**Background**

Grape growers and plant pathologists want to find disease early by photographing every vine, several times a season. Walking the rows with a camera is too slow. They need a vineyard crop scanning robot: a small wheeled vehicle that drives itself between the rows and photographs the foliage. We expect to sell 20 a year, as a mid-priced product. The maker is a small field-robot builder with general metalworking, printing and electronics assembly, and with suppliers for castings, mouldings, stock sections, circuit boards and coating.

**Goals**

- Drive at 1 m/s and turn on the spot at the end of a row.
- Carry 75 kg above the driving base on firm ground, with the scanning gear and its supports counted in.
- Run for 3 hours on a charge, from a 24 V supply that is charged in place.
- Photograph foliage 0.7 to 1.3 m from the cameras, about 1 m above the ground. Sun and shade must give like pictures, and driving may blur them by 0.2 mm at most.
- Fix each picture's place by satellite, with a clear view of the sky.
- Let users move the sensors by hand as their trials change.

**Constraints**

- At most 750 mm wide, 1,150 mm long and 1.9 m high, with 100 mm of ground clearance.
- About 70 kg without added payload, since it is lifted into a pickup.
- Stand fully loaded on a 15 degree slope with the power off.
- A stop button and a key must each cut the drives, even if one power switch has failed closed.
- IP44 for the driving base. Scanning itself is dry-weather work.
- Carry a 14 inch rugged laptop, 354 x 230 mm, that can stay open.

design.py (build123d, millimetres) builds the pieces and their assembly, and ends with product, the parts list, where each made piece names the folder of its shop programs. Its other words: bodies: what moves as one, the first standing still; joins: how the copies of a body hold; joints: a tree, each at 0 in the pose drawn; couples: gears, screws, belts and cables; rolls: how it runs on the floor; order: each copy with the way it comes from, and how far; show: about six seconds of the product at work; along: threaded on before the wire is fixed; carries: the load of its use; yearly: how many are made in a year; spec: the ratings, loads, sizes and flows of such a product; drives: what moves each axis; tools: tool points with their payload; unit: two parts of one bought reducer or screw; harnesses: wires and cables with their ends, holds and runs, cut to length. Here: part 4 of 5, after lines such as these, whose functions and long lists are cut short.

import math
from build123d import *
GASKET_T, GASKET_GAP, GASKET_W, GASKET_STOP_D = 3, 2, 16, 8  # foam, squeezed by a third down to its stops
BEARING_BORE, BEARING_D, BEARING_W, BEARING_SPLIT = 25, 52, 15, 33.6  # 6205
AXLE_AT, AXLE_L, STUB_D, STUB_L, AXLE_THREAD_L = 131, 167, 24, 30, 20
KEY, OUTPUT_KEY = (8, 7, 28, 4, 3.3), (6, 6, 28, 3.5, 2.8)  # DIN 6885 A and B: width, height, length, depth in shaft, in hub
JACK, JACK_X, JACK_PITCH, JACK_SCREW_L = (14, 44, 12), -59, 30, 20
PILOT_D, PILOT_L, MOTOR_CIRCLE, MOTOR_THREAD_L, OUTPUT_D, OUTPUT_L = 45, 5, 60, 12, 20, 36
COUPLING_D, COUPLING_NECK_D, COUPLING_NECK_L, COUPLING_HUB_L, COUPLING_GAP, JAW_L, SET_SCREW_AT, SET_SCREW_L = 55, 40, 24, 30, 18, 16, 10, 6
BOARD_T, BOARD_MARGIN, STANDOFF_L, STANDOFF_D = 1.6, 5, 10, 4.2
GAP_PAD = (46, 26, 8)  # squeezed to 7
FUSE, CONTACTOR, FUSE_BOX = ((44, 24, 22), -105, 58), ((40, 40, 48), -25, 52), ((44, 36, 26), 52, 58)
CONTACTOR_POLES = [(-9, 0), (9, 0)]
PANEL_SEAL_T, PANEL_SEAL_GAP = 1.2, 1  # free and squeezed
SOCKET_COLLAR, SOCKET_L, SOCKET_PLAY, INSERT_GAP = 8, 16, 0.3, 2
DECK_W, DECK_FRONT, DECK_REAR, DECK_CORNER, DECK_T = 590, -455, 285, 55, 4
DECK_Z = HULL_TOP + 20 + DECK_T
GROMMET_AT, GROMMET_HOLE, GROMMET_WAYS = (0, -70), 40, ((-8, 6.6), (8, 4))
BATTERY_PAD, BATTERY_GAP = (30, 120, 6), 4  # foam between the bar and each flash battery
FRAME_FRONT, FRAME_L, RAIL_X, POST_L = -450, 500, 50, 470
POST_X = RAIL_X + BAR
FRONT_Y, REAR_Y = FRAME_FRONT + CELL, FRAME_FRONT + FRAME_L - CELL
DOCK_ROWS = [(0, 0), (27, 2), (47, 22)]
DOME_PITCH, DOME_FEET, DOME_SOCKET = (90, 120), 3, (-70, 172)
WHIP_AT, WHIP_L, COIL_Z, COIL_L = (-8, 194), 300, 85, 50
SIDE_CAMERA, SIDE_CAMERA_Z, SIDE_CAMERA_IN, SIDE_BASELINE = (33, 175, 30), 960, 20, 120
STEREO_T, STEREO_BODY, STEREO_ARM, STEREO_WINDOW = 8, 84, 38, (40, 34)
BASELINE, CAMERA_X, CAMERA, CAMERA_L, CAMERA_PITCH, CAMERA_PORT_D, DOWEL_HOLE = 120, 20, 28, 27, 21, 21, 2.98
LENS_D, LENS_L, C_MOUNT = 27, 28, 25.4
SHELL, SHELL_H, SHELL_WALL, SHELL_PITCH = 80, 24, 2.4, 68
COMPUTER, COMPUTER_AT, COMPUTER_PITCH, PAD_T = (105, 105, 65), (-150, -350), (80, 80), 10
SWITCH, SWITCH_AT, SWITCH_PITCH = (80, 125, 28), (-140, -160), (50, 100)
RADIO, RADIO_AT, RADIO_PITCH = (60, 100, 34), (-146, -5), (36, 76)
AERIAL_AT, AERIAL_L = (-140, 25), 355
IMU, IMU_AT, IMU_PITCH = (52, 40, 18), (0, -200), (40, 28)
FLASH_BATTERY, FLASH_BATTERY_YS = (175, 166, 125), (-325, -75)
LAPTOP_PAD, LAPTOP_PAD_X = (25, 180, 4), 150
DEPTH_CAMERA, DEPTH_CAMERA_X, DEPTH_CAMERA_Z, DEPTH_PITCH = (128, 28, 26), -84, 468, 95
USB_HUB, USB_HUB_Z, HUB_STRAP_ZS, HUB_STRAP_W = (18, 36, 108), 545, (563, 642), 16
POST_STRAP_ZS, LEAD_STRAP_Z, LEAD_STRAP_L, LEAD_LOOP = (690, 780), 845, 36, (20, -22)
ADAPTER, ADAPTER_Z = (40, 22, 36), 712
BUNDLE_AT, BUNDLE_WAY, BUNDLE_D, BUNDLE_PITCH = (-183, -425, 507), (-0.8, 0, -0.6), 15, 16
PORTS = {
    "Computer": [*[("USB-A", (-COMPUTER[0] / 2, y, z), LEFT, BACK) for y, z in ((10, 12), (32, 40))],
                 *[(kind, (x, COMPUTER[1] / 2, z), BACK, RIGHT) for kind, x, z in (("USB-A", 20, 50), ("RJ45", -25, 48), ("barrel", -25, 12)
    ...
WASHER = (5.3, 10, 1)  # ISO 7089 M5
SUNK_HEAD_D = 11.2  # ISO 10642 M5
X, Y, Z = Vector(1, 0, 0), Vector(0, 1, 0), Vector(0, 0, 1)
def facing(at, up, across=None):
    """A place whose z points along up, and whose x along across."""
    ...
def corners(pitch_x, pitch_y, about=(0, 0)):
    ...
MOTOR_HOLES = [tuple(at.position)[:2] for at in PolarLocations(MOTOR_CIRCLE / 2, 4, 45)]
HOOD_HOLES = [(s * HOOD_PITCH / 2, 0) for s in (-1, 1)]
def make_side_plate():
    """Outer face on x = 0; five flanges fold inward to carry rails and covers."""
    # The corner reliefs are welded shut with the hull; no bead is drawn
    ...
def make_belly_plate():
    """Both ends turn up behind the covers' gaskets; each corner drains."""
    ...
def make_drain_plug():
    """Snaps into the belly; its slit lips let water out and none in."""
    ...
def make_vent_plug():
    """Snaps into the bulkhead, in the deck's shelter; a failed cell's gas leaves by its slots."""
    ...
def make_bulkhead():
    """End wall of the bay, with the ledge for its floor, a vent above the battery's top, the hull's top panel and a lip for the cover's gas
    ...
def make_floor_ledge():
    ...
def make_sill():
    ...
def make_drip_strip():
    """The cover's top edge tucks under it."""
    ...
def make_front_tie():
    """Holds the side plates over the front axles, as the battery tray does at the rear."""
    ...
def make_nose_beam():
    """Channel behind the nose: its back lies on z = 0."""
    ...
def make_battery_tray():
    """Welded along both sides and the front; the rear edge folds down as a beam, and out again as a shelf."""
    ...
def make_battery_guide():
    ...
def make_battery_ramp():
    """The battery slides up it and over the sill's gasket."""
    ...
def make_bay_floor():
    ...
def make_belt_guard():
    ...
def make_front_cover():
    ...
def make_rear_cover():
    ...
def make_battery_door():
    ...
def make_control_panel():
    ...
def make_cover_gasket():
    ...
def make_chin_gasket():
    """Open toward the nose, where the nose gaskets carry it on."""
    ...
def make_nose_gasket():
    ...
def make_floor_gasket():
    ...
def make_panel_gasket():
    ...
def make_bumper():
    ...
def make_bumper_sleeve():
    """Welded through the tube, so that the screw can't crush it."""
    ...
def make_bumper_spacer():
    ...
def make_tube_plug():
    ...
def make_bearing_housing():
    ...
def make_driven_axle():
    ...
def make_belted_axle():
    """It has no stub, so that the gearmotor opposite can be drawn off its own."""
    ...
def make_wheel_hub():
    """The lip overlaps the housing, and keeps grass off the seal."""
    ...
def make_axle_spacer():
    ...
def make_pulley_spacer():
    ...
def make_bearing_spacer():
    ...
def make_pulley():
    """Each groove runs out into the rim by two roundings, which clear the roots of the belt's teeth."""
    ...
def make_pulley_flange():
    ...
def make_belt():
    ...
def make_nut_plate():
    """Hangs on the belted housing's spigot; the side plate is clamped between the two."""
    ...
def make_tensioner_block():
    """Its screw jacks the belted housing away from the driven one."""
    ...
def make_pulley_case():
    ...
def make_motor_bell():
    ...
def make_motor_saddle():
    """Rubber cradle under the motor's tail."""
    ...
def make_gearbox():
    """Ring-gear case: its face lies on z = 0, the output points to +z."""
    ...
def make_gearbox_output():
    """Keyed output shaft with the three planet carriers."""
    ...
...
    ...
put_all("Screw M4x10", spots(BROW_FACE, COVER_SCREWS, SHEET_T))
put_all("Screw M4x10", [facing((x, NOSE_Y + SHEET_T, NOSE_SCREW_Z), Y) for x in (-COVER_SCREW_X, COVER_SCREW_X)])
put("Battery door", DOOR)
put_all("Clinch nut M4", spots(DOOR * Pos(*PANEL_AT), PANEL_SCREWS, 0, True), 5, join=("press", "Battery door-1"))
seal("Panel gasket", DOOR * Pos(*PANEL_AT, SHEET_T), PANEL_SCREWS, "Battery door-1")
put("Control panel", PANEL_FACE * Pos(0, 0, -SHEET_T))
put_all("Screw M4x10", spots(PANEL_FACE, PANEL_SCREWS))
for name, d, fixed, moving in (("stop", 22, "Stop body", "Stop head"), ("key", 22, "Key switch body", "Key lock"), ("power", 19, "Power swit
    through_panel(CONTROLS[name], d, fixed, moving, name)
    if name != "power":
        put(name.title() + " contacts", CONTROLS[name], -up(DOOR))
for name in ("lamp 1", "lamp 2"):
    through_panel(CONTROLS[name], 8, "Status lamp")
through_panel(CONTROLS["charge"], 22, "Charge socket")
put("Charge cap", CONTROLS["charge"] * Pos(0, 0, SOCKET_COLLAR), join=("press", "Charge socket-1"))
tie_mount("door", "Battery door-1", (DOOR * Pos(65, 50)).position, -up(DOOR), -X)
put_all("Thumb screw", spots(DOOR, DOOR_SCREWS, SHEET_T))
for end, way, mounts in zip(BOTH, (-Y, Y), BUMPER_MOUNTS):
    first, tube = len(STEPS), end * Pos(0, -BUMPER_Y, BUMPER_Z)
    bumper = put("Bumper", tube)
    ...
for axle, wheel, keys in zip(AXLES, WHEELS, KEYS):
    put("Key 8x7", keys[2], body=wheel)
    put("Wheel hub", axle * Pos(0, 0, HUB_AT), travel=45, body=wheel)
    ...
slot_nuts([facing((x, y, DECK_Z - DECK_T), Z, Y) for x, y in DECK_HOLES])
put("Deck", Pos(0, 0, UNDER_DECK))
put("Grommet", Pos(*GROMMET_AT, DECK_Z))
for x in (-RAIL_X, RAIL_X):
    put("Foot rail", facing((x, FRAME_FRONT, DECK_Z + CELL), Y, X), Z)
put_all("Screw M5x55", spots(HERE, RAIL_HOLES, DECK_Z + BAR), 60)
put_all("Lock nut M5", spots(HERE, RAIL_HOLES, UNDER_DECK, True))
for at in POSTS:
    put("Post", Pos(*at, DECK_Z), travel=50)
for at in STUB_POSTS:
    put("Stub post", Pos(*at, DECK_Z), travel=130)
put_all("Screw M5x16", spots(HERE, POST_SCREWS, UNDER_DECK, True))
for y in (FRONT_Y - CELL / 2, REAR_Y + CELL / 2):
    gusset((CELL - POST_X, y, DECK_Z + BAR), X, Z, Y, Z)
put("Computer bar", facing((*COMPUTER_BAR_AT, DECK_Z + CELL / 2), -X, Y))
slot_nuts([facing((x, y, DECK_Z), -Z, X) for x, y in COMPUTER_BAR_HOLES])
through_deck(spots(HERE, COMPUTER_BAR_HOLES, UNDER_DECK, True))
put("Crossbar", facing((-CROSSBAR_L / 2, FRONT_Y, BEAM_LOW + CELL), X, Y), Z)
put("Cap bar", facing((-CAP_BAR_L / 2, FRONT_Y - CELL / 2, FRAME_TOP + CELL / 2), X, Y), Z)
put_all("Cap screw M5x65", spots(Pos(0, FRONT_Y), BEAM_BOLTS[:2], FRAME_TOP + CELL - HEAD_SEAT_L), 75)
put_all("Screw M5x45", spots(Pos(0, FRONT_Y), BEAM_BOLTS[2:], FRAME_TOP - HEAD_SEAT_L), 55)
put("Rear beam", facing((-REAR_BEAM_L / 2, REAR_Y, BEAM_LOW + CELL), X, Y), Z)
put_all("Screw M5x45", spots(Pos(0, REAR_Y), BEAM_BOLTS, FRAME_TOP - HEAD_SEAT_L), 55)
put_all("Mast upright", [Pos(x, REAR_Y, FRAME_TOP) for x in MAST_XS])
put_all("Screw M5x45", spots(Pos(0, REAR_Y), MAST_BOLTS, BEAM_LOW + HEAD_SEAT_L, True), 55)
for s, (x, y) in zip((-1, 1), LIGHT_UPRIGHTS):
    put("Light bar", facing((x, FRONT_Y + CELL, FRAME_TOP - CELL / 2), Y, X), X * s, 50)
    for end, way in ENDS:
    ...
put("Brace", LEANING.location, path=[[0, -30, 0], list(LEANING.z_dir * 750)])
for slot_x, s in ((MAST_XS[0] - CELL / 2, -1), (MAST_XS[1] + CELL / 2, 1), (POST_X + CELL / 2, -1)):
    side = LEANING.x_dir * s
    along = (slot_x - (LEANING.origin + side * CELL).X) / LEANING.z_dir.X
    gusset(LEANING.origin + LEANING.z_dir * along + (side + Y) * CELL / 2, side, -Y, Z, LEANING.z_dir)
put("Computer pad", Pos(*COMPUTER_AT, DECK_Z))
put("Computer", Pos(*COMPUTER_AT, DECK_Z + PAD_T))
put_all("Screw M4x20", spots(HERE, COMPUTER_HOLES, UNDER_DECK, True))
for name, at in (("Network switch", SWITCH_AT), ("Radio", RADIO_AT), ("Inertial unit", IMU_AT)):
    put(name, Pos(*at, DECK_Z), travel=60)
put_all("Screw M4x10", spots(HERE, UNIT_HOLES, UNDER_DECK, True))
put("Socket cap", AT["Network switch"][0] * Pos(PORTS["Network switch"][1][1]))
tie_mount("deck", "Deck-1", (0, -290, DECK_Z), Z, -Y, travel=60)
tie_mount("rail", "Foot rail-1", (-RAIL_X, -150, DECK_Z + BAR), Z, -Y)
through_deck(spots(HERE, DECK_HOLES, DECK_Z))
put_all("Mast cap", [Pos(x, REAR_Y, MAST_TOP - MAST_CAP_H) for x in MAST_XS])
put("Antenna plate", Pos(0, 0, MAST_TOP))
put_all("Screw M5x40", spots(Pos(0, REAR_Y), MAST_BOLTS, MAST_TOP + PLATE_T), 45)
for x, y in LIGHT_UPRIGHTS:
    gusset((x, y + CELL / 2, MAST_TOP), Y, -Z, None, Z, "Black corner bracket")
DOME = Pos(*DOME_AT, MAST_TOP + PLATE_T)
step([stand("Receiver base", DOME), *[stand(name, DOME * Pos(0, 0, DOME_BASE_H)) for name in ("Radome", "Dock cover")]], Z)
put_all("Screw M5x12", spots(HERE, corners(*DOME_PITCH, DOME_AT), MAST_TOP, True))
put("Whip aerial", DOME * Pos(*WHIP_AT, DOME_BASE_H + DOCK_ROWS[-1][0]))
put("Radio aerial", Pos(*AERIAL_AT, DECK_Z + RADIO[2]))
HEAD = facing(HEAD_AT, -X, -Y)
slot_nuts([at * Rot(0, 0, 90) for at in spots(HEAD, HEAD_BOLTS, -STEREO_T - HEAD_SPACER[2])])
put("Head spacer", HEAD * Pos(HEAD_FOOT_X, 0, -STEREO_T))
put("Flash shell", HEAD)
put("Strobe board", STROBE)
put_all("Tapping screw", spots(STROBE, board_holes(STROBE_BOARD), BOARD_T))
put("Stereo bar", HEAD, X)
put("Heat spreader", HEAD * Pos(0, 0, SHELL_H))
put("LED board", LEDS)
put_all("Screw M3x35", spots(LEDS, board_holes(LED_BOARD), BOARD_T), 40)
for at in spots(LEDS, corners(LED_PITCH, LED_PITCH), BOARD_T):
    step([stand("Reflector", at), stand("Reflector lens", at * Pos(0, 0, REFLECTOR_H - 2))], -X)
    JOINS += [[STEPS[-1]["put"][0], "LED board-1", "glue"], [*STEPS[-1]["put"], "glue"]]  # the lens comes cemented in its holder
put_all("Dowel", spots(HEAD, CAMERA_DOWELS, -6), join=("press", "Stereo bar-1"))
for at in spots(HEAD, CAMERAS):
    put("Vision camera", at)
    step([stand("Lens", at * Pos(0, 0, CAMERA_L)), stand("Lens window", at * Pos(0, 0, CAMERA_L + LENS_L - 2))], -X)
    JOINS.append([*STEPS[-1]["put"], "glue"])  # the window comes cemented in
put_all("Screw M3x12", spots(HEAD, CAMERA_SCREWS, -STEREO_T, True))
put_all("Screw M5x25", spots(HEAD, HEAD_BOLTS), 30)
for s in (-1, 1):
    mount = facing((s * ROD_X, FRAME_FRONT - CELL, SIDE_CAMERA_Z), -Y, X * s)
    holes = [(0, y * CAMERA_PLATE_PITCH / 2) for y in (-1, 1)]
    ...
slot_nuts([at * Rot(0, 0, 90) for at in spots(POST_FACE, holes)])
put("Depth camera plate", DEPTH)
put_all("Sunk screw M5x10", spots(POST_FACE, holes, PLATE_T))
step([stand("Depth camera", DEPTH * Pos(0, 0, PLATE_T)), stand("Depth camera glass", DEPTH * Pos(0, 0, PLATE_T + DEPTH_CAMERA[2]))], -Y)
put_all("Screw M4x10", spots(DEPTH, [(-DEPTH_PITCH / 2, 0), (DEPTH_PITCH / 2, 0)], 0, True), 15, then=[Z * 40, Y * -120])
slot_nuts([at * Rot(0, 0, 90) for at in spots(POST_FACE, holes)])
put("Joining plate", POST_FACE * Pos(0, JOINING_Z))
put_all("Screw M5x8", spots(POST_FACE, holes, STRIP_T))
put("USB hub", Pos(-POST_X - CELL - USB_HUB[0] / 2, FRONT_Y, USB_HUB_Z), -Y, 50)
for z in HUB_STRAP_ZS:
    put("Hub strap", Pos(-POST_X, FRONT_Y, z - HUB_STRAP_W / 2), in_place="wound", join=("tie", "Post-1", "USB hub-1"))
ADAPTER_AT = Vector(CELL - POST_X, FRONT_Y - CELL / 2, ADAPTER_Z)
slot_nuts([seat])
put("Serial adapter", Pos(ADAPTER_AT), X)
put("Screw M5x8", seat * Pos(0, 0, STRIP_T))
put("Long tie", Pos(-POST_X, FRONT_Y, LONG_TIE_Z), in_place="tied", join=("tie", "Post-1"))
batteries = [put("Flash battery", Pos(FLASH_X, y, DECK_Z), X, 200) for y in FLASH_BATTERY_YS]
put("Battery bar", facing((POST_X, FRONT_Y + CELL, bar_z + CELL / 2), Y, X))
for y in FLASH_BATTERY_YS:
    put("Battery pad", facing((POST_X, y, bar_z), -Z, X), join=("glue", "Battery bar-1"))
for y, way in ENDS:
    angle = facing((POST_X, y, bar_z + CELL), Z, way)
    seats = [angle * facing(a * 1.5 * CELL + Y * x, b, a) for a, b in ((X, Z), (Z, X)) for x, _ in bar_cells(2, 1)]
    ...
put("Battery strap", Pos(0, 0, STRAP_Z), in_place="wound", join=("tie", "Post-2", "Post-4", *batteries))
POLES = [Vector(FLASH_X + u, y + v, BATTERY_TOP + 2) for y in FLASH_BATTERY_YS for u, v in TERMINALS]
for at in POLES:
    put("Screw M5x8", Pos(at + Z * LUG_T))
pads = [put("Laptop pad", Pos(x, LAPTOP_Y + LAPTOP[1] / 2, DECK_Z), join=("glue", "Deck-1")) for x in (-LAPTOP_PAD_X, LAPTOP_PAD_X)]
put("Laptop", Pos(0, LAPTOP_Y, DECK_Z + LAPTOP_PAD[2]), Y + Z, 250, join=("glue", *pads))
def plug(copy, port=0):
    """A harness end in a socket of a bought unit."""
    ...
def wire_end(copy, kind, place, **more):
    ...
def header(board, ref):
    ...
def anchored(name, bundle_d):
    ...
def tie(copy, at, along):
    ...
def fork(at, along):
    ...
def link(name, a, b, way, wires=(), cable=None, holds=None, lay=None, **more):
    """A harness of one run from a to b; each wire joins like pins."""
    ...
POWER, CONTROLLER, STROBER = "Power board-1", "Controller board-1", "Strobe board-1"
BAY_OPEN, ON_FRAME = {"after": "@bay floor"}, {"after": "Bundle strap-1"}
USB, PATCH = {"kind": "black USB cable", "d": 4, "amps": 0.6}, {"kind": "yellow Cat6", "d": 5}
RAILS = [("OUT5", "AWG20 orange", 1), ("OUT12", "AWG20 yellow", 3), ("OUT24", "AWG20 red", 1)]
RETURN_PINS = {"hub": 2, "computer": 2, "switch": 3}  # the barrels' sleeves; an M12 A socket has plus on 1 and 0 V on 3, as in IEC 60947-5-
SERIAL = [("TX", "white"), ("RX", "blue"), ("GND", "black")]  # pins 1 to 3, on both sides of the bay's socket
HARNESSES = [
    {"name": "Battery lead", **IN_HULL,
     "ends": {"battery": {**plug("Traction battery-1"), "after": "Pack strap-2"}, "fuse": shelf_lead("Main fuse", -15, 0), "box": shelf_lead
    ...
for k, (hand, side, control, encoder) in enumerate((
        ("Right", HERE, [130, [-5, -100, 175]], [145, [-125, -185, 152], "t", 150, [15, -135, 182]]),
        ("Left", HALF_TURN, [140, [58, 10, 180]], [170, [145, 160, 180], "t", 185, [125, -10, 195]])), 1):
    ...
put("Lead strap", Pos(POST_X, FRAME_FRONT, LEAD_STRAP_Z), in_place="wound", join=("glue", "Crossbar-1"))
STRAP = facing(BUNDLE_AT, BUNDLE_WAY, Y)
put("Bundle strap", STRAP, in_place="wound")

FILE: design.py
for k, (hand, s, start, on_post, way) in enumerate((
        ("Left", -1, fork((-90, -495, 905), (0, 0.5, -1)), fork((-88, -457, 800), -Z),
         [115, "post", 325, [-105, -463, 720], [-132, -460, 637], [-146, -445, 570], "strap", 195, [-245, -400, 478], [-268, -350, 452]]),
        ("Right", 1, {"by": "Lead strap-1", **fork((POST_X + LEAD_LOOP[0], FRAME_FRONT + LEAD_LOOP[1], LEAD_STRAP_Z + LEAD_STRAP_L + HUB_STRAP_W / 2), -Z)}, fork((117, -446, 830), (0.1, 0.7, -1)),
         [68, "post", 505, [124, -412, 770], [105, -392, 730], [23, -394, 627], [-55, -396, 572], [-112, -398, 548], "strap", 215, [-258, -412, 425], [-272, -370, 412]])), 1):
    lead = facing(AT["Side camera"][k - 1].position + (-s * SIDE_CAMERA[0] / 2, -SIDE_CAMERA[2] / 2, -22), X * -s, Y)
    HARNESSES.append({
        "name": f"{hand} camera lead", "ends": {"camera": wire_end(f"Side camera-{k}", "lead", lead), "computer": plug("Computer-1", 2 - k)},
        "holds": {"start": start, "post": {"tie": f"Post-{k}", **on_post}, "strap": {"by": "Bundle strap-1", **fork((STRAP * Pos(0, s * BUNDLE_PITCH / 2)).position, BUNDLE_WAY)}},
        "runs": [{"via": ["camera", 60 if s < 0 else 95, "start"], "cover": "white sleeve"},
                 {"via": ["start", *way, "computer"], "cover": "white conduit 11"}],
        "cables": [{**USB, "from": "camera", "to": "computer"}]})
# Both cables from the bay have a loop under the grommet, so that the deck can be lifted to unplug them
DECK_WAYS = [{"by": "Grommet-1", **fork((GROMMET_AT[0] + x, GROMMET_AT[1], DECK_Z - DECK_T / 2), Z)} for x, _ in GROMMET_WAYS]
HARNESSES += [
    {"name": "Payload", **ON_FRAME,
     "ends": {"bay": wire_end("Power socket-1", "M17 6", SOCKETS[0] * Pos(0, 0, SOCKET_COLLAR), **BAY_OPEN), "computer": plug("Computer-1", 4), "switch": plug("Network switch-1", 5),
              "hub": plug("USB hub-1", 4), "adapter": plug("Serial adapter-1"), "receiver": wire_end("Receiver base-1", "M12 8", DOME * facing((*DOME_SOCKET, -4), -Z, X))},
     "holds": {"deck": DECK_WAYS[0], "y1": fork((-8, -70, 430), Z), "rail": anchored("rail", 7), "y2": fork((-70, -215, 470), -Y), "y3": fork((-62, -8, 935), Z),
               **{f"p{k}": tie("Post-3", (-76, 8, z), Z) for k, z in enumerate((540, 670, 820), 1)},
               **{f"b{k}": tie("Light bar-1", (-67.5, y, 889), -Y) for k, y in enumerate((-110, -215, -320), 1)}},
     "runs": [{"via": ["bay", 420, [-85, 5, 335], [-120, 30, 270], [-125, -40, 245], [-50, -90, 280], "deck", 44, "y1", 115, [-30, -100, 462], "rail", 82, "y2"], "cover": "braid"},
              {"via": ["y2", 165, [-120, -250, 440], [-165, -245, 412], "computer"], "cover": "sleeve"},
              {"via": ["y2", 160, [-95, -235, 495], [-116, -190, 500], "switch"], "cover": "sleeve"},
              {"via": ["y2", 260, [-90, -340, 468], [-116, -400, 474], "hub"], "cover": "sleeve"},
              ["y1", 162, [-50, -30, 485], "p1", 131, "p2", 151, "p3", 122, [-58, -8, 870], "y3"],
              {"via": ["y3", 352, [-76, 25, 1040], [-86, 30, 1130], "receiver"], "cover": "conduit 14"},
              {"via": ["y3", 135, [-58, -40, 890], "b1", 106, "b2", 106, "b3", 178, [-52, -400, 838], "adapter"], "cover": "sleeve"}],
     "wires": [*[wire for pin, (end, (net, size, amps)) in enumerate(zip(RETURN_PINS, RAILS), 1)
                 for wire in ([net, f"bay.{pin}", f"{end}.1", size, amps], ["GND", f"bay.{pin + 3}", f"{end}.{RETURN_PINS[end]}", "AWG20 black", amps])],
               ["OUT12", "bay.2", "receiver.1", "AWG22 red", 0.4], ["GND", "bay.5", "receiver.2", "AWG22 black", 0.4],
               ["FIX", "receiver.3", "adapter.2", "AWG24 white"], ["SETUP", "receiver.4", "adapter.3", "AWG24 blue"], ["COMMON", "receiver.5", "adapter.5", "AWG24 black"]]},
    link("Base serial", wire_end("Serial socket-1", "M12 4", SOCKETS[1] * Pos(0, 0, SOCKET_COLLAR), **BAY_OPEN), plug("Computer-1", 5),
         [420, [55, 15, 325], [115, 20, 275], [115, -70, 250], [40, -90, 290], "deck", 330, [7, -80, 435], [0, -150, 450], [-60, -235, 445], [-105, -238, 418]], holds={"deck": DECK_WAYS[1]},
         cable={"kind": "3x0.14 screened cable", "cores": [[net, pin, sub, colour] for (net, colour), pin, sub in zip(SERIAL, "123", "235")]}),  # D-sub 9 to TIA-574
    link("Depth camera lead", plug("Depth camera-1"), plug("USB hub-1", 0), [380, [-15, -455, 402], [-10, -390, 420], [-60, -335, 520], [-110, -345, 580]], cable=USB),
    link("Inertial unit lead", wire_end("Inertial unit-1", "lead", facing((IMU_AT[0], IMU_AT[1] - IMU[1] / 2, DECK_Z + 8), -Y, X)), plug("USB hub-1", 1),
         [71, "t", 325, [-10, -330, 440], [-70, -310, 550], [-112, -340, 602]], cable=USB, holds={"t": anchored("deck", USB["d"])}),
    link("Adapter lead", wire_end("Serial adapter-1", "lead", facing(ADAPTER_AT + (ADAPTER[0] - 8, 0, 0), -Z, X)), plug("USB hub-1", 2),
         [225, [-42, -425, 660], [-70, -355, 635], [-105, -350, 625]], cable=USB),
    link("Hub lead", wire_end("USB hub-1", "lead", AT["USB hub"][0] * facing((0, -9, 0), -Z, X)), plug("Computer-1", 2), [300, [-138, -415, 492], [-130, -280, 500], [-130, -248, 475]], cable=USB),
    {"name": "Stereo network", **ON_FRAME,
     "ends": {**{f"camera{k}": plug(f"Vision camera-{k}") for k in (1, 2)}, **{f"port{k}": plug("Network switch-1", k + 1) for k in (1, 2)}},
     "holds": {"y1": fork((-50, -45, 850), (-0.3, 0.3, -1)), "p1": tie("Post-3", (-98, 5, 760), -Z), "p2": tie("Post-3", (-98, 5, 660), -Z), "y2": fork((-125, -50, 560), (-0.3, -0.8, -0.6))},
     "runs": [{"via": ["camera1", 230, [-48, -90, 1000], "y1"], "cover": "sleeve"}, {"via": ["camera2", 128, [-48, -85, 905], "y1"], "cover": "sleeve"},
              {"via": ["y1", 122, "p1", 101, "p2"], "cover": "grey spiral"}, ["p2", 125, "y2"], ["y2", 170, "port1"], ["y2", 150, "port2"]],
     "cables": [{**PATCH, "from": f"camera{k}", "to": f"port{k}"} for k in (1, 2)]},
    link("Computer network", plug("Computer-1", 3), plug("Network switch-1", 0), [145, [-172, -245, 480], [-158, -222, 502]], cable={**PATCH, "kind": "black Cat6", "d": 4}),
    link("Radio network", plug("Radio-1"), plug("Network switch-1", 4), [140, [-158, -75, 505]], cable={**PATCH, "kind": "black Cat6", "d": 4}),
    {"name": "Flash supply", **ON_FRAME,
     "ends": {"board": header(STROBER, "J1"), "plus": wire_end("Flash battery-1", "ring M5", facing(POLES[0], X, Z)), "minus": wire_end("Flash battery-2", "ring M5", facing(POLES[3], -X, Z))},
     "holds": {"y": fork((-45, -60, 620), (-0.2, 0.6, 1)), "p1": tie("Post-3", (-66.5, 20, 720), Z), "p2": tie("Post-3", (-66.5, 20, 810), Z)},
     "runs": [["plus", 850, [272, -365, 535], [288, -345, 580], [245, -332, 615], [195, -325, 560], [130, -320, 590], [62, -322, 585], [48, -328, 505], [-5, -328, 468],
                       [-42, -310, 510], [-40, -180, 565], "y"],
              ["minus", 640, [160, -70, 560], [80, -200, 580], [20, -280, 520], [-30, -250, 510], [-38, -150, 560], "y"],
              ["y", 135, "p1", 91, "p2", 235, [-45, -10, 880], [-70, -55, 920], [-87, -74, 955], "board"]],
     "wires": [["FLASH", "plus.1", "board.2", "AWG16 600 V red", 0.7], ["GND", "minus.1", "board.1", "AWG16 600 V white", 0.7]]},
    link("Flash battery link", *[wire_end(f"Flash battery-{k}", "ring M5", facing(POLES[k], way, Z)) for k, way in ((1, X), (2, -Y))],
         [435, [295, -290, 505], [312, -305, 555], [258, -312, 605], [200, -295, 560], [212, -210, 530]], [("MIDDLE", "AWG14 600 V white", 0.7)]),
    link("Lamp lead", header(STROBER, "J2"), header("LED board-1", "J1"), [185, [-88, -96, 958], [-92, -62, 938], [-112, -18, 965]], [("SINK", "AWG16 silicone black", 1.9), ("BANK", "AWG16 silicone red", 1.9)],
         **ON_FRAME),  # 60 A pulses heat it as 1.9 A would
    {"name": "Triggers", **ON_FRAME,
     "ends": {"board": header(STROBER, "J3"), **{f"camera{k}": plug(f"Vision camera-{k}", 1) for k in (1, 2)}},
     "runs": [{"via": ["board", 235, [-83, -70, 985], [-82, -69, 950], [-90, -52, 955], [-95, -55, 1020], [-110, -68, 1045], "camera1"], "cover": "twisted"},
              {"via": ["board", 150, [-83, -84, 985], [-84, -86, 945], [-105, -72, 925], "camera2"], "cover": "twisted"}],
     "wires": [[net, f"board.{pin}", end, "AWG28 black"] for pin, (net, end) in enumerate((("GND", "camera1.2"), ("TRIGGER", "camera1.1"), ("TRIGGER", "camera2.1"), ("GND", "camera2.2")), 1)]},
    link("Strobe lead", header(STROBER, "J5"), plug("USB hub-1", 3), [250, [-95, -82, 962], [-96, -90, 915], [-95, -140, 889], "t1", 106, "t2", 325, [-104, -385, 820], [-119, -350, 680]],
         cable={"kind": "4x0.14 screened cable", "d": USB["d"], "cores": [["VBUS", "1", "1", "red", 0.001], ["USB_DM", "2", "2", "white"], ["USB_DP", "3", "3", "green"], ["GND", "4", "4", "black", 0.001]]},
         holds={f"t{k}": tie("Light bar-1", (-92.5, y, 889), -Y) for k, y in enumerate((-240, -345), 1)}, **ON_FRAME),
]

# What closes over the laid cables
for z in POST_STRAP_ZS:
    put("Post strap", Pos(-POST_X, REAR_Y, z - HUB_STRAP_W / 2), in_place="wound", join=("tie", "Post-3"))
put("Flash hood", HEAD * Pos(0, 0, -STEREO_T), X)
put_all("Screw M3x8", spots(HEAD, HOOD_HOLES, -STEREO_T - SHELL_WALL, True), 12)


def copies(name, piece):
    return [place * piece for place in AT[name]]


if __name__ == "__main__":
    assembly = Compound(children=[
        *copies("Side plate", make_side_plate()),  # Side plate
        *copies("Belly plate", make_belly_plate()),  # Belly plate
        *copies("Bulkhead", make_bulkhead()),  # Bulkhead
        *copies("Floor ledge", make_floor_ledge()),  # Floor ledge
        *copies("Sill", make_sill()),  # Sill
        *copies("Drip strip", make_drip_strip()),  # Drip strip
        *copies("Front tie", make_front_tie()),  # Front tie
        *copies("Nose beam", make_nose_beam()),  # Nose beam
        *copies("Battery tray", make_battery_tray()),  # Battery tray
        *copies("Battery guide", make_battery_guide()),  # Battery guide
        *copies("Battery ramp", make_battery_ramp()),  # Battery ramp
        *copies("Bay floor", make_bay_floor()),  # Bay floor
        *copies("Belt guard", make_belt_guard()),  # Belt guard
        *copies("Front cover", make_front_cover()),  # Front cover
        *copies("Rear cover", make_rear_cover()),  # Rear cover
        *copies("Battery door", make_battery_door()),  # Battery door
        *copies("Control panel", make_control_panel()),  # Control panel
        *copies("Cover gasket", make_cover_gasket()),  # Cover gasket
        *copies("Chin gasket", make_chin_gasket()),  # Chin gasket
        *copies("Nose gasket", make_nose_gasket()),  # Nose gasket
        *copies("Floor gasket", make_floor_gasket()),  # Floor gasket
        *copies("Panel gasket", make_panel_gasket()),  # Panel gasket
        *copies("Bumper sleeve", make_bumper_sleeve()),  # Bumper sleeve
        *copies("Bumper", make_bumper()),  # Bumper
        *copies("Bumper spacer", make_bumper_spacer()),  # Bumper spacer
        *copies("Bearing housing", make_bearing_housing()),  # Bearing housing
        *copies("Driven axle", make_driven_axle()),  # Driven axle
        *copies("Belted axle", make_belted_axle()),  # Belted axle
        *copies("Wheel hub", make_wheel_hub()),  # Wheel hub
        *copies("Axle spacer", make_axle_spacer()),  # Axle spacer
        *copies("Pulley spacer", make_pulley_spacer()),  # Pulley spacer
        *copies("Bearing spacer", make_bearing_spacer()),  # Bearing spacer
        *copies("Pulley", make_pulley()),  # Pulley
        *copies("Pulley flange", make_pulley_flange()),  # Pulley flange
        *copies("Nut plate", make_nut_plate()),  # Nut plate
        *copies("Tensioner block", make_tensioner_block()),  # Tensioner block
        *copies("Pulley case", make_pulley_case()),  # Pulley case
        *copies("Motor bell", make_motor_bell()),  # Motor bell
        *copies("Motor saddle", make_motor_saddle()),  # Motor saddle
        *copies("Power board", make_power_board()),  # Power board
        *copies("Controller board", make_controller_board()),  # Controller board
        *copies("Driver board", make_driver_board()),  # Driver board
        *copies("Strobe board", make_strobe_board()),  # Strobe board
        *copies("LED board", make_led_board()),  # LED board
        *copies("Deck", make_deck()),  # Deck
        *copies("Top rail", make_top_rail()),  # Top rail
        *copies("Foot rail", make_foot_rail()),  # Foot rail
        *copies("Post", make_post()),  # Post
        *copies("Stub post", make_stub_post()),  # Stub post
        *copies("Crossbar", make_crossbar()),  # Crossbar
        *copies("Rear beam", make_rear_beam()),  # Rear beam
        *copies("Cap bar", make_cap_bar()),  # Cap bar
        *copies("Mast upright", make_mast_upright()),  # Mast upright
        *copies("Light bar", make_light_bar()),  # Light bar
        *copies("Camera rod", make_camera_rod()),  # Camera rod
        *copies("Brace", make_brace()),  # Brace
        *copies("Battery bar", make_battery_bar()),  # Battery bar
        *copies("Computer bar", make_computer_bar()),  # Computer bar
        *copies("Joining plate", make_joining_plate()),  # Joining plate
        *copies("Mast cap", make_mast_cap()),  # Mast cap
        *copies("Antenna plate", make_antenna_plate()),  # Antenna plate
        *copies("Computer pad", make_computer_pad()),  # Computer pad
        *copies("Camera mount", make_camera_mount()),  # Camera mount
        *copies("Depth camera plate", make_depth_camera_plate()),  # Depth camera plate
        *copies("Stereo bar", make_stereo_bar()),  # Stereo bar
        *copies("Head spacer", make_head_spacer()),  # Head spacer
        *copies("Flash shell", make_flash_shell()),  # Flash shell
        *copies("Flash hood", make_flash_hood()),  # Flash hood
        *copies("Heat spreader", make_heat_spreader()),  # Heat spreader
        *copies("Tyre", make_tyre()),  # Tyre
        *copies("Rim", make_rim()),  # Rim
        *copies("Gearbox", make_gearbox()),  # Gearbox
        *copies("Gearbox output", make_gearbox_output()),  # Gearbox output
        *copies("Motor stator", make_motor_stator()),  # Motor stator
        *copies("Motor armature", make_motor_armature()),  # Motor armature
        *copies("Brake", make_brake()),  # Brake
        *copies("Encoder", make_encoder()),  # Encoder
        *copies("Motor coupling hub", make_motor_coupling_hub()),  # Motor coupling hub
        *copies("Axle coupling hub", make_axle_coupling_hub()),  # Axle coupling hub
        *copies("Coupling spider", make_coupling_spider()),  # Coupling spider
        *copies("Belt", make_belt()),  # Belt
        *copies("Bearing inner ring", make_ring(BEARING_BORE, BEARING_SPLIT, BEARING_W)),  # Bearing inner ring
        *copies("Bearing outer ring", make_ring(BEARING_SPLIT + 0.5, BEARING_D, BEARING_W, 0.3)),  # Bearing outer ring
        *copies("Shaft seal", make_shaft_seal()),  # Shaft seal
        *copies("Bore circlip", make_bore_circlip()),  # Bore circlip
        *copies("Shaft circlip", make_shaft_circlip()),  # Shaft circlip
        *copies("Key 8x7", make_key(KEY)),  # Key 8x7
        *copies("Tube plug", make_tube_plug()),  # Tube plug
        *copies("Drain plug", make_drain_plug()),  # Drain plug
        *copies("Vent plug", make_vent_plug()),  # Vent plug
        *copies("Gap pad", make_pad(GAP_PAD)),  # Gap pad
        *copies("Battery pad", make_pad(BATTERY_PAD)),  # Battery pad
        *copies("Laptop pad", make_pad(LAPTOP_PAD)),  # Laptop pad
        *copies("Gasket stop", make_ring(4.3, GASKET_STOP_D, GASKET_GAP)),  # Gasket stop
        *copies("Traction battery", make_traction_battery()),  # Traction battery
        *copies("Pack strap", make_pack_strap()),  # Pack strap
        *copies("Main fuse", make_main_fuse()),  # Main fuse
        *copies("Contactor", make_contactor()),  # Contactor
        *copies("Fuse box", make_fuse_box()),  # Fuse box
        *copies("Feeder grommet", make_feeder_grommet()),  # Feeder grommet
        *copies("Charge socket", make_charge_socket()),  # Charge socket
        *copies("Charge cap", make_charge_cap()),  # Charge cap
        *copies("Power socket", make_power_socket()),  # Power socket
        *copies("Serial socket", make_serial_socket()),  # Serial socket
        *copies("Stop body", make_stop_body()),  # Stop body
        *copies("Stop head", make_stop_head()),  # Stop head
        *copies("Stop contacts", make_contact_block()),  # Stop contacts
        *copies("Key switch body", make_key_switch_body()),  # Key switch body
        *copies("Key lock", make_key_lock()),  # Key lock
        *copies("Key contacts", make_contact_block()),  # Key contacts
        *copies("Power switch body", make_power_switch_body()),  # Power switch body
        *copies("Power button", make_power_button()),  # Power button
        *copies("Status lamp", make_status_lamp()),  # Status lamp
        *copies("Panel seal M22", make_ring(22, 29, PANEL_SEAL_T)),  # Panel seal M22
        *copies("Panel seal M20", make_ring(20, 25, PANEL_SEAL_T)),  # Panel seal M20
        *copies("Panel seal M19", make_ring(19, 22, PANEL_SEAL_T)),  # Panel seal M19
        *copies("Panel seal M16", make_ring(16, 20, PANEL_SEAL_T)),  # Panel seal M16
        *copies("Panel seal M8", make_ring(8, 12, PANEL_SEAL_T)),  # Panel seal M8
        *copies("Panel nut M22", make_nut(22, 27, 5)),  # Panel nut M22
        *copies("Panel nut M20", make_nut(20, 24, 3)),  # Panel nut M20
        *copies("Panel nut M19", make_nut(19, 22, 3)),  # Panel nut M19
        *copies("Panel nut M16", make_nut(16, 19, 3)),  # Panel nut M16
        *copies("Panel nut M8", make_nut(8, 10, 2)),  # Panel nut M8
        *copies("Corner bracket", make_corner_bracket()),  # Corner bracket
        *copies("Black corner bracket", make_corner_bracket()),  # Black corner bracket
        *copies("Angle bracket", make_angle_bracket()),  # Angle bracket
        *copies("Slot nut", make_slot_nut()),  # Slot nut
        *copies("Grommet", make_grommet()),  # Grommet
        *copies("Receiver base", make_receiver_base()),  # Receiver base
        *copies("Radome", make_radome()),  # Radome
        *copies("Dock cover", make_dock_cover()),  # Dock cover
        *copies("Whip aerial", make_whip_aerial()),  # Whip aerial
        *copies("Radio aerial", make_radio_aerial()),  # Radio aerial
        *copies("Side camera", make_side_camera()),  # Side camera

        *copies("Foil wrap", make_foil_wrap()),  # Foil wrap
        *copies("Depth camera", make_depth_camera()),  # Depth camera
        *copies("Depth camera glass", make_depth_camera_glass()),  # Depth camera glass
        *copies("Vision camera", make_vision_camera()),  # Vision camera
        *copies("Lens", make_lens()),  # Lens
        *copies("Lens window", make_lens_window()),  # Lens window
        *copies("Reflector", make_reflector()),  # Reflector
        *copies("Reflector lens", make_reflector_lens()),  # Reflector lens
        *copies("Computer", make_computer()),  # Computer
        *copies("Network switch", make_network_switch()),  # Network switch
        *copies("Socket cap", make_socket_cap()),  # Socket cap
        *copies("Radio", make_radio()),  # Radio
        *copies("Inertial unit", make_inertial_unit()),  # Inertial unit
        *copies("USB hub", make_usb_hub()),  # USB hub
        *copies("Serial adapter", make_serial_adapter()),  # Serial adapter
        *copies("Flash battery", make_flash_battery()),  # Flash battery
        *copies("Battery strap", make_battery_strap()),  # Battery strap
        *copies("Hub strap", make_hub_strap()),  # Hub strap
        *copies("Post strap", make_post_strap()),  # Post strap
        *copies("Lead strap", make_lead_strap()),  # Lead strap
        *copies("Long tie", make_long_tie()),  # Long tie
        *copies("Tie mount", make_tie_mount()),  # Tie mount
        *copies("Laptop", make_laptop()),  # Laptop
        *copies("Bundle strap", make_bundle_strap()),  # Bundle strap
        *copies("Screw M3x6", make_button_screw(3, 6)),  # Screw M3x6
        *copies("Screw M3x8", make_button_screw(3, 8)),  # Screw M3x8
        *copies("Screw M3x12", make_button_screw(3, 12)),  # Screw M3x12
        *copies("Screw M3x35", make_button_screw(3, 35)),  # Screw M3x35
        *copies("Screw M4x8", make_button_screw(4, 8)),  # Screw M4x8
        *copies("Screw M4x10", make_button_screw(4, 10)),  # Screw M4x10
        *copies("Screw M4x20", make_button_screw(4, 20)),  # Screw M4x20
        *copies("Screw M5x8", make_button_screw(5, 8)),  # Screw M5x8
        *copies("Screw M5x10", make_button_screw(5, 10)),  # Screw M5x10
        *copies("Screw M5x12", make_button_screw(5, 12)),  # Screw M5x12
        *copies("Screw M5x16", make_button_screw(5, 16)),  # Screw M5x16
        *copies("Screw M5x25", make_button_screw(5, 25)),  # Screw M5x25
        *copies("Screw M5x40", make_button_screw(5, 40)),  # Screw M5x40
        *copies("Screw M5x45", make_button_screw(5, 45)),  # Screw M5x45
        *copies("Screw M5x55", make_button_screw(5, 55)),  # Screw M5x55
        *copies("Screw M6x20", make_button_screw(6, 20)),  # Screw M6x20
        *copies("Screw M6x35", make_button_screw(6, 35)),  # Screw M6x35
        *copies("Bolt M8x16", make_hex_bolt(8, 16)),  # Bolt M8x16
        *copies("Bolt M10x20", make_hex_bolt(10, 20)),  # Bolt M10x20
        *copies("Cap screw M5x16", make_cap_screw(5, 16, 8.5, 4)),  # Cap screw M5x16
        *copies("Cap screw M5x65", make_cap_screw(5, 65, 8.5, 4)),  # Cap screw M5x65
        *copies("Cap screw M6x16", make_cap_screw(6, 16, 10, 5)),  # Cap screw M6x16
        *copies("Cap screw M6x25", make_cap_screw(6, 25, 10, 5)),  # Cap screw M6x25
        *copies("Cap screw M6x100", make_cap_screw(6, 100, 10, 5)),  # Cap screw M6x100
        *copies("Sunk screw M5x10", make_sunk_screw(5, 10, SUNK_HEAD_D, 3)),  # Sunk screw M5x10
        *copies("Set screw", make_sunk_screw(5, SET_SCREW_L, 5, 2.5)),  # Set screw
        *copies("Jack screw", make_sunk_screw(6, JACK_SCREW_L, 6, 3)),  # Jack screw
        *copies("Tripod screw", make_button_screw(6.35, 44.5)),  # Tripod screw
        *copies("Thumb screw", make_thumb_screw()),  # Thumb screw
        *copies("Tapping screw", make_tapping_screw()),  # Tapping screw
        *copies("Lock nut M5", make_lock_nut()),  # Lock nut M5
        *copies("Washer M5", make_ring(*WASHER)),  # Washer M5
        *copies("Hub washer", make_ring(11, 34, 3)),  # Hub washer
        *copies("Dowel", make_dowel(3, 10)),  # Dowel
        *copies("Standoff", make_ring(3, STANDOFF_D, STANDOFF_L)),  # Standoff
        *copies("Clinch nut M4", make_clinch_nut(4, 7.9, 2)),  # Clinch nut M4
        *copies("Clinch nut M6", make_clinch_nut(6, 11, 4)),  # Clinch nut M6
    ])


def thread(male, d, pitch, start, end):
    return {"male": male, "d": d, "pitch": pitch, "from": list(start), "to": list(end)}


def tapped(d, holes, z0, z1, pitch=None):
    return [thread(False, d, pitch or {3: 0.5, 4: 0.7, 5: 0.8}[d], (x, y, z0), (x, y, z1)) for x, y in holes]


def barrel(d, pitch, length):
    return [thread(True, d, pitch, (0, 0, 0), (0, 0, -length))]


def hub_thread(bore, key):
    return [thread(False, 5, 0.8, (bore / 2 + key[4], 0, SET_SCREW_AT), (COUPLING_NECK_D / 2, 0, SET_SCREW_AT))]


def unit(what, material, finish, grams, **more):
    return {"bought": what, "material": material, "finish": finish, "grams": grams, **more}


def axis(name, at, way=X, kind="hinge", **more):
    return {"name": name, "type": kind, "on": "chassis", "moves": name, "at": list(at), "axis": list(way), **more}


YELLOW = "#e0a010 paint"
WHEEL = "pneumatic wheel 13 x 5.00-6, lug tyre on a four-bolt steel rim"
GEARMOTOR = "planetary gear motor 70 mm, 24 V 325 W, gearbox 79:1, 58 rpm, 40 N m, 100 N m peak, spring-applied brake 0.65 N m, encoder 256 lines"
COUPLING = "jaw coupling 55 mm, 60 N m, 120 N m peak"
STOP = "latching mushroom-head stop switch for a 22.3 hole, 2 NC linked in series, 24 V 3 A"
LOCKOUT = "keyed lockout switch for a 22.3 hole, 2 NO linked in series, 24 V 3 A"
POWER_SWITCH = "sealed on-off push switch for a 19.2 hole, latching, 24 V 3 A"
RECEIVER = "RTK satellite receiver with correction radio, in an antenna dome, 12 V 4 W"
DEPTH_UNIT = "depth camera, 95 mm baseline, USB 5 V 3 W"
LENS = "C-mount lens 8 mm with sealed window"
OPTIC = "LED collimator 35 mm in a holder"
HANDS = list(enumerate(("right", "left"), 1))

product = {
    "name": "Vineyard scanning robot",
    "yearly": 20,
    "pieces": {
        "Side plate": {"folder": "side_plate", "material": "aluminium 5052-H32", "finish": "black paint"},
        "Belly plate": {"folder": "belly_plate", "material": "aluminium 5052-H32", "finish": "black paint"},
        "Bulkhead": {"folder": "bulkhead", "material": "aluminium 5052-H32", "finish": "black paint"},
        "Floor ledge": {"folder": "floor_ledge", "material": "aluminium 5052-H32", "finish": "black paint"},
        "Sill": {"folder": "sill", "material": "aluminium 5052-H32", "finish": "black paint"},
        "Drip strip": {"folder": "drip_strip", "material": "aluminium 5052-H32", "finish": "black paint"},
        "Front tie": {"folder": "front_tie", "material": "aluminium 5052-H32", "finish": "black paint"},
        "Nose beam": {"folder": "nose_beam", "material": "aluminium 6061-T6", "finish": "black paint"},
        "Battery tray": {"folder": "battery_tray", "material": "aluminium 5052-H32", "finish": "black paint"},
        "Battery guide": {"folder": "battery_guide", "material": "aluminium 5052-H32", "finish": "black paint"},
        "Battery ramp": {"folder": "battery_ramp", "material": "aluminium 5052-H32", "finish": "black paint"},
        "Bay floor": {"folder": "bay_floor", "material": "aluminium 5052-H32", "finish": "black paint"},
        "Belt guard": {"folder": "belt_guard", "material": "aluminium 5052-H32", "finish": "aluminium"},
        "Front cover": {"folder": "front_cover", "material": "aluminium 5052-H32", "finish": YELLOW},
        "Rear cover": {"folder": "rear_cover", "material": "aluminium 5052-H32", "finish": YELLOW},
        "Battery door": {"folder": "battery_door", "material": "aluminium 5052-H32", "finish": YELLOW},
        "Control panel": {"folder": "control_panel", "material": "aluminium 5052-H32", "finish": "black paint"},
        "Cover gasket": {"folder": "cover_gasket", "material": "foam", "finish": "black foam"},
        "Chin gasket": {"folder": "chin_gasket", "material": "foam", "finish": "black foam"},
        "Nose gasket": {"folder": "nose_gasket", "material": "foam", "finish": "black foam"},
        "Floor gasket": {"folder": "floor_gasket", "material": "foam", "finish": "black foam"},
        "Panel gasket": {"folder": "panel_gasket", "material": "foam", "finish": "black foam"},
        "Bumper sleeve": {"folder": "bumper_sleeve", "material": "mild steel S235", "finish": "black paint"},
        "Bumper": {"folder": "bumper", "material": "mild steel S235", "finish": "black paint"},
        "Bumper spacer": {"folder": "bumper_spacer", "material": "aluminium 6061-T6", "finish": "black paint"},
        "Bearing housing": {"folder": "bearing_housing", "material": "aluminium 6061-T6", "finish": "aluminium"},
        "Driven axle": {"folder": "driven_axle", "material": "steel C45", "finish": "zinc steel"},
        "Belted axle": {"folder": "belted_axle", "material": "steel C45", "finish": "zinc steel"},
        "Wheel hub": {"folder": "wheel_hub", "material": "aluminium 7075-T6", "finish": "aluminium"},
        "Axle spacer": {"folder": "axle_spacer", "material": "aluminium 6061-T6", "finish": "aluminium"},
        "Pulley spacer": {"folder": "pulley_spacer", "material": "aluminium 6061-T6", "finish": "aluminium"},
        "Bearing spacer": {"folder": "bearing_spacer", "material": "aluminium 6061-T6", "finish": "aluminium"},
        "Pulley": {"folder": "pulley", "material": "aluminium 7075-T6", "finish": "aluminium"},
        "Pulley flange": {"folder": "pulley_flange", "material": "aluminium 5052-H32", "finish": "aluminium"},
        "Nut plate": {"folder": "nut_plate", "material": "mild steel S235", "finish": "zinc steel"},
        "Tensioner block": {"folder": "tensioner_block", "material": "aluminium 6061-T6", "finish": "aluminium"},
        "Pulley case": {"folder": "pulley_case", "material": "aluminium 6061-T6", "finish": "aluminium"},
        "Motor bell": {"folder": "motor_bell", "material": "aluminium 6061-T6", "finish": "aluminium"},
        "Motor saddle": {"folder": "motor_saddle", "material": "rubber EPDM", "finish": "black rubber"},
        "Power board": {"folder": "power_board", "material": "FR4", "finish": "green plastic"},
        "Controller board": {"folder": "controller_board", "material": "FR4", "finish": "green plastic"},
        "Driver board": {"folder": "driver_board", "material": "FR4", "finish": "green plastic"},
        "Strobe board": {"folder": "strobe_board", "material": "FR4", "finish": "green plastic"},
        "LED board": {"folder": "led_board", "material": "FR4", "finish": "black plastic"},
        "Deck": {"folder": "deck", "material": "aluminium 5052-H32", "finish": "#3c3e42 paint"},
        "Top rail": {"folder": "top_rail", "material": "aluminium 6063-T6", "finish": "aluminium"},
        "Foot rail": {"folder": "foot_rail", "material": "aluminium 6063-T6", "finish": "aluminium"},
        "Post": {"folder": "post", "material": "aluminium 6063-T6", "finish": "aluminium"},
        "Stub post": {"folder": "stub_post", "material": "aluminium 6063-T6", "finish": "aluminium"},
        "Crossbar": {"folder": "crossbar", "material": "aluminium 6063-T6", "finish": "aluminium"},
        "Rear beam": {"folder": "rear_beam", "material": "aluminium 6063-T6", "finish": "aluminium"},
        "Cap bar": {"folder": "cap_bar", "material": "aluminium 6063-T6", "finish": "aluminium"},
        "Mast upright": {"folder": "mast_upright", "material": "aluminium 6063-T6", "finish": "aluminium"},
        "Light bar": {"folder": "light_bar", "material": "aluminium 6063-T6", "finish": "aluminium"},
        "Camera rod": {"folder": "camera_rod", "material": "aluminium 6063-T6", "finish": "aluminium"},
        "Brace": {"folder": "brace", "material": "aluminium 6063-T6", "finish": "aluminium"},
        "Battery bar": {"folder": "battery_bar", "material": "aluminium 6063-T6", "finish": "aluminium"},
        "Computer bar": {"folder": "computer_bar", "material": "aluminium 6063-T6", "finish": "aluminium"},
        "Joining plate": {"folder": "joining_plate", "material": "aluminium 5052-H32", "finish": "aluminium"},
        "Mast cap": {"folder": "mast_cap", "material": "ASA", "finish": "black plastic"},
        "Antenna plate": {"folder": "antenna_plate", "material": "aluminium 5052-H32", "finish": "black paint"},
        "Computer pad": {"folder": "computer_pad", "material": "rubber EPDM", "finish": "black rubber"},
        "Camera mount": {"folder": "camera_mount", "material": "ASA", "finish": "white plastic"},
        "Depth camera plate": {"folder": "depth_camera_plate", "material": "aluminium 5052-H32", "finish": "aluminium"},
        "Stereo bar": {"folder": "stereo_bar", "material": "aluminium 6061-T6", "finish": "black paint"},
        "Head spacer": {"folder": "head_spacer", "material": "aluminium 6061-T6", "finish": "black paint"},
        "Flash shell": {"folder": "flash_shell", "material": "ASA", "finish": "#1d4e7a plastic"},
        "Flash hood": {"folder": "flash_hood", "material": "ASA", "finish": "black plastic"},
        "Heat spreader": {"folder": "heat_spreader", "material": "aluminium 5052-H32", "finish": "aluminium"},
        "Tyre": unit(WHEEL, "rubber", "black rubber", 1800),
        "Rim": unit(WHEEL, "mild steel", "dark grey paint", 800),
        "Gearbox": unit(GEARMOTOR, "steel", "steel", 1400, threads=tapped(5, MOTOR_HOLES, 0, -MOTOR_THREAD_L)),
        "Gearbox output": unit(GEARMOTOR, "steel", "steel", 650),
        "Motor stator": unit(GEARMOTOR, "steel", "black paint", 1150),
        "Motor armature": unit(GEARMOTOR, "copper", "copper", 650),
        "Brake": unit(GEARMOTOR, "steel", "zinc steel", 215),
        "Encoder": unit(GEARMOTOR, "PA6", "black plastic", 25),
        "Motor coupling hub": unit(f"hub of a {COUPLING}, keyed bore {OUTPUT_D}", "sintered steel", "steel", 310, threads=hub_thread(OUTPUT_D, OUTPUT_KEY)),
        "Axle coupling hub": unit(f"hub of a {COUPLING}, keyed bore {STUB_D}", "sintered steel", "steel", 285, threads=hub_thread(STUB_D, KEY)),
        "Coupling spider": unit(f"spider of a {COUPLING}, 98 Shore A", "TPU", "red plastic", 20),
        "Belt": unit("timing belt round-tooth 8 mm, 30 wide, polyurethane with carbon cords, endless, 1224 long, 153 teeth", "TPU", "black rubber", 172, flexible=True),
        "Bearing inner ring": {"bought": "BEARING 6205"},
        "Bearing outer ring": {"bought": "BEARING 6205"},
        "Shaft seal": unit("rotary shaft seal 30 x 52 x 7, type AS, nbr", "rubber", "black rubber", 20),
        "Bore circlip": unit("bore circlip DIN 472 52 x 2, groove 55 x 2.15", "spring steel", "blackened spring steel", 9, flexible=True),
        "Shaft circlip": unit("shaft circlip DIN 471 25 x 1.2, groove 23.9 x 1.3", "spring steel", "blackened spring steel", 2, flexible=True),
        "Key 8x7": unit("parallel key DIN6885 A 8 x 7 x 28, steel C45", "steel C45", "bright steel", 11),
        "Tube plug": unit("ribbed tube end plug for tube dia. 22 x 1-2", "HDPE", "black plastic", 3),
        "Drain plug": unit("slit rubber drain valve for a 10 mm hole, 3 mm panel", "rubber", "black rubber", 0.7),
        "Vent plug": unit("snap-in vent plug with 0.9 mm slots, 3.6 cm2 open, for a 32 mm hole, 2 mm panel", "HDPE", "black plastic", 1.7),
        "Gap pad": unit("self-adhesive thermal gap pad 46 x 26 x 8", "silicone", "grey rubber", 24),
        "Battery pad": unit("self-adhesive EPDM foam tape 30 x 6", "foam", "black foam", 3),
        "Laptop pad": unit("self-adhesive hook-and-loop tape 25 wide", "fabric", "black fabric", 6),
        "Gasket stop": unit("aluminium round spacer M4 x 2, plain, outside 8", "aluminium", "aluminium", 0.2),
        "Traction battery": unit("LiFePO4 battery pack 25.6 V 30 Ah, 40 A, 100 A peak, with protection board, handle and XT90 socket", "ABS", "dark grey plastic", 8000),
        "Pack strap": unit("webbing strap 25 wide with cam buckle, 700 long, 1.25 kN", "fabric", "black fabric", 40),
        "Main fuse": unit("slow blade fuse 70 A 32 V, maxi, in a covered holder with leads", "PA6", "black plastic", 45),
        "Contactor": unit("sealed DC contactor 100 A, 1 NO, coil 24 V 5 W on 4.8 tabs, M5 poles", "PBT", "black plastic", 190, threads=tapped(5, CONTACTOR_POLES, CONTACTOR[0][2], CONTACTOR[0][2] - 9)),
        "Fuse box": unit("covered fuse box with leads and a minus bar, blade fuses 2 x 40 A and 10 A, 32 V", "PA6", "black plastic", 60),
        "Feeder grommet": unit("rubber grommet for a 25 mm hole, 2 mm panel, bore 19", "rubber", "black rubber", 2),
        "Charge socket": unit("sealed charging socket XLR 3 for a 22.3 hole, 10 A, with leads", "PA6", "black plastic", 14, threads=barrel(22, 1.5, SOCKET_L)),
        "Charge cap": unit("rubber sealing cap for an XLR socket", "rubber", "black rubber", 4),
        "Power socket": unit("sealed panel socket M17, 6 pins, 14 A a pin, IP67, with potted leads", "brass", "nickel", 30, threads=barrel(20, 1.5, SOCKET_L)),
        "Serial socket": unit("sealed panel socket M12 A, 4 pins, IP67, with potted leads", "brass", "nickel", 18, threads=barrel(16, 1.5, SOCKET_L)),
        "Stop body": unit(STOP, "PA6", "black plastic", 14, threads=barrel(22, 1.5, 13)),
        "Stop head": unit(STOP, "PA6", "red plastic", 14),
        "Stop contacts": unit(STOP, "PA6", "grey plastic", 17),
        "Key switch body": unit(LOCKOUT, "PA6", "black plastic", 12, threads=barrel(22, 1.5, 13)),
        "Key lock": unit(LOCKOUT, "zinc", "chrome", 24),
        "Key contacts": unit(LOCKOUT, "PA6", "grey plastic", 20),
        "Power switch body": unit(POWER_SWITCH, "stainless steel 304", "stainless steel", 22, threads=barrel(19, 1, 30)),
        "Power button": unit(POWER_SWITCH, "stainless steel 304", "stainless steel", 4),
        "Status lamp": unit("panel LED lamp 8 mm, 5 V 0.1 W", "PC", "green plastic", 4, threads=barrel(8, 0.75, 20)),
        "Panel seal M22": unit("flat rubber sealing washer 22 x 29 x 1.2, NBR", "rubber", "black rubber", 0.4),
        "Panel seal M20": unit("flat rubber sealing washer 20 x 25 x 1.2, NBR", "rubber", "black rubber", 0.3),
        "Panel seal M19": unit("flat rubber sealing washer 19 x 22 x 1.2, NBR", "rubber", "black rubber", 0.2),
        "Panel seal M16": unit("flat rubber sealing washer 16 x 20 x 1.2, NBR", "rubber", "black rubber", 0.2),
        "Panel seal M8": unit("flat rubber sealing washer 8 x 12 x 1.2, NBR", "rubber", "black rubber", 0.1),
        "Panel nut M22": unit("panel nut M22 x 1.5", "PA6", "grey plastic", 3, threads=tapped(22, [(0, 0)], 0, 5, 1.5)),
        "Panel nut M20": unit("panel nut M20 x 1.5", "brass", "nickel", 5, threads=tapped(20, [(0, 0)], 0, 3, 1.5)),
        "Panel nut M19": unit("panel nut M19 x 1", "brass", "nickel", 4, threads=tapped(19, [(0, 0)], 0, 3, 1)),
        "Panel nut M16": unit("panel nut M16 x 1.5", "brass", "nickel", 3, threads=tapped(16, [(0, 0)], 0, 3, 1.5)),
        "Panel nut M8": unit("panel nut M8 x 0.75", "brass", "nickel", 0.6, threads=tapped(8, [(0, 0)], 0, 2, 0.75)),
        "Corner bracket": unit("die-cast corner bracket 20 x 20 for slot 6", "aluminium", "aluminium", 6),
        "Black corner bracket": unit("die-cast corner bracket 20 x 20 for slot 6, black", "aluminium", "black paint", 6),
        "Angle bracket": unit("angle bracket 40 x 40 x 40 with eight holes, for slot 6, black", "aluminium", "black paint", 24),
        "Slot nut": unit("hammer nut for profile 20, slot 6, M5, steel", "mild steel", "zinc steel", 1, threads=tapped(5, [(0, 0)], 1.3, -3.1)),
        "Grommet": unit("slit two-way rubber grommet for a 40 mm hole, 4 mm panel", "rubber", "black rubber", 13),
        "Receiver base": unit(RECEIVER, "aluminium", "dark grey paint", 650, threads=tapped(5, corners(*DOME_PITCH), 0, 9)),
        "Radome": unit(RECEIVER, "ASA", "white plastic", 350),
        "Dock cover": unit(RECEIVER, "ASA", "white plastic", 250, threads=tapped(6, [WHIP_AT], DOCK_ROWS[-1][0], DOCK_ROWS[-1][0] - 9, 1)),
        "Whip aerial": unit("whip aerial 900 MHz with loading coil, M6 stud", "stainless steel 304", "dark grey paint", 60, threads=barrel(6, 1, 8)),
        "Radio aerial": unit("rod aerial 2.4 GHz 9 dBi", "ABS", "black plastic", 45, threads=barrel(6, 0.7, 6)),
        "Side camera": unit("stereo camera, 120 mm baseline, USB 5 V 2 W, with lead", "aluminium", "black paint", 165, threads=tapped(6.35, [(0, 0)], 0, 7, 1.27)),
        "Foil wrap": unit("self-adhesive aluminium screening foil, 34 wide", "aluminium", "aluminium", 3),
        "Depth camera": unit(DEPTH_UNIT, "aluminium", "aluminium", 105, threads=tapped(4, [(-DEPTH_PITCH / 2, 0), (DEPTH_PITCH / 2, 0)], 0, 7)),
        "Depth camera glass": unit(DEPTH_UNIT, "acrylic", "black plastic", 10),
        "Vision camera": unit("global-shutter camera 5 MP, PoE 3 W, C-mount", "aluminium", "#1d4e7a paint", 45, threads=tapped(3, corners(CAMERA_PITCH, CAMERA_PITCH)[::3], 0, 6) + tapped(C_MOUNT, [(0, 0)], CAMERA_L, CAMERA_L - 6, 0.794)),
        "Lens": unit(LENS, "aluminium", "grey paint", 45, threads=barrel(C_MOUNT, 0.794, 4)),
        "Lens window": unit(LENS, "glass", "clear", 2),
        "Reflector": unit(OPTIC, "PC", "black plastic", 6),
        "Reflector lens": unit(OPTIC, "acrylic", "chrome", 3),
        "Computer": unit("embedded GPU computer 12 V 30 W with fan", "aluminium", "black paint", 700, threads=tapped(4, corners(*COMPUTER_PITCH), 0, 8)),
        "Network switch": unit("gigabit PoE switch, IP67, 5 ports M12, 24 V 16 W with its loads", "aluminium", "black paint", 300, threads=tapped(4, corners(*SWITCH_PITCH)[::3], 0, 8) + tapped(12, [PORTS["Network switch"][1][1][:2]], SWITCH[2], SWITCH[2] - 9, 1)),
        "Socket cap": unit("screw cap for an M12 socket", "PA6", "black plastic", 2, threads=barrel(12, 1, 6)),
        "Radio": unit("Wi-Fi radio, IP67, PoE 5 W", "aluminium", "black paint", 220, threads=tapped(4, corners(*RADIO_PITCH)[::3], 0, 8) + tapped(6, [(AERIAL_AT[0] - RADIO_AT[0], AERIAL_AT[1] - RADIO_AT[1])], RADIO[2], RADIO[2] - 7, 0.7)),
        "Inertial unit": unit("inertial measurement unit, USB 5 V 0.5 W", "aluminium", "black paint", 50, threads=tapped(4, corners(*IMU_PITCH)[::3], 0, 8)),
        "USB hub": unit("powered USB 3 hub, 4 ports, 5 V 1 W, with lead", "ABS", "black plastic", 70),
        "Serial adapter": unit("USB to RS-232 adapter 5 V 0.3 W, with lead", "ABS", "black plastic", 35),
        "Flash battery": unit("LiFePO4 battery 12 V 2 Ah in a foam-packed 20 Ah case, with protection board, thermistor and 5 A fuse", "ABS", "black plastic", 700, threads=tapped(5, TERMINALS, FLASH_BATTERY[2] + 2, FLASH_BATTERY[2] - 8)),
        "Battery strap": unit("webbing strap 25 wide with cam buckle", "fabric", "#2b363a fabric", 60),
        "Hub strap": unit("hook-and-loop strap 16 wide", "fabric", "black fabric", 3),
        "Post strap": unit("hook-and-loop strap 16 wide, 250 long", "fabric", "black fabric", 3),
        "Lead strap": unit("self-adhesive hook-and-loop cable strap 16 wide", "fabric", "black fabric", 2),
        "Long tie": unit("cable tie 4.8 x 370, nylon, 220 N", "PA6", "black plastic", 3, flexible=True),
        "Tie mount": unit("self-adhesive cable tie mount 19 x 19", "PA6", "black plastic", 1),
        "Laptop": unit("rugged laptop 14 inch, on its own battery", "PC-ABS", "black plastic", 2200),
        "Bundle strap": unit("hook-and-loop cable strap 22 wide", "fabric", "#e2501e fabric", 3),
        "Screw M3x6": {"bought": "ISO7380 M3x6", "finish": "stainless steel"},
        "Screw M3x8": {"bought": "ISO7380 M3x8", "finish": "stainless steel"},
        "Screw M3x12": {"bought": "ISO7380 M3x12", "finish": "stainless steel"},
        "Screw M3x35": {"bought": "ISO7380 M3x35", "finish": "stainless steel"},
        "Screw M4x8": {"bought": "ISO7380 M4x8", "finish": "stainless steel"},
        "Screw M4x10": {"bought": "ISO7380 M4x10", "finish": "stainless steel"},
        "Screw M4x20": {"bought": "ISO7380 M4x20", "finish": "stainless steel"},
        "Screw M5x8": {"bought": "ISO7380 M5x8", "finish": "stainless steel"},
        "Screw M5x10": {"bought": "ISO7380 M5x10", "finish": "stainless steel"},
        "Screw M5x12": {"bought": "ISO7380 M5x12", "finish": "stainless steel"},
        "Screw M5x16": {"bought": "ISO7380 M5x16", "finish": "stainless steel"},
        "Screw M5x25": {"bought": "ISO7380 M5x25", "finish": "stainless steel"},
        "Screw M5x40": {"bought": "ISO7380 M5x40", "finish": "stainless steel"},
        "Screw M5x45": {"bought": "ISO7380 M5x45", "finish": "stainless steel"},
        "Screw M5x55": {"bought": "ISO7380 M5x55", "finish": "stainless steel"},
        "Screw M6x20": {"bought": "ISO7380 M6x20", "finish": "stainless steel"},
        "Screw M6x35": {"bought": "ISO7380 M6x35", "finish": "stainless steel"},
        "Bolt M8x16": {"bought": "ISO4017 M8x16"},
        "Bolt M10x20": {"bought": "ISO4017 M10x20"},
        "Cap screw M5x16": {"bought": "ISO4762 M5x16"},
        "Cap screw M5x65": {"bought": "ISO4762 M5x65"},
        "Cap screw M6x16": {"bought": "ISO4762 M6x16", "finish": "zinc steel"},
        "Cap screw M6x25": {"bought": "ISO4762 M6x25", "finish": "zinc steel"},
        "Cap screw M6x100": {"bought": "ISO4762 M6x100", "finish": "zinc steel"},
        "Sunk screw M5x10": {"bought": "ISO10642 M5x10"},
        "Set screw": {"bought": "ISO4026 M5x6"},
        "Jack screw": {"bought": "ISO4026 M6x20", "finish": "stainless steel"},
        "Tripod screw": unit("button head screw 1/4-20 UNC x 1 3/4", "stainless steel 304", "stainless steel", 11, threads=barrel(6.35, 1.27, 44.5)),
        "Thumb screw": unit("knurled thumb screw M4 x 10, with collar, head 16 x 9.5", "stainless steel 304", "stainless steel", 8, threads=barrel(4, 0.7, 10)),
        "Tapping screw": {"bought": "TAPPING 2.2x6.5"},
        "Lock nut M5": {"bought": "ISO7040 M5"},
        "Washer M5": {"bought": "ISO7089 M5"},
        "Hub washer": unit("large washer ISO7094 M10, 34 x 3, zinc steel", "mild steel", "zinc steel", 19),
        "Dowel": {"bought": "ISO2338 3x10"},
        "Standoff": {"bought": "STANDOFF M3x10"},
        "Clinch nut M4": {"bought": "CLINCH M4"},
        "Clinch nut M6": {"bought": "CLINCH M6"},
    },
    "bodies": BODIES,
    "joins": JOINS,
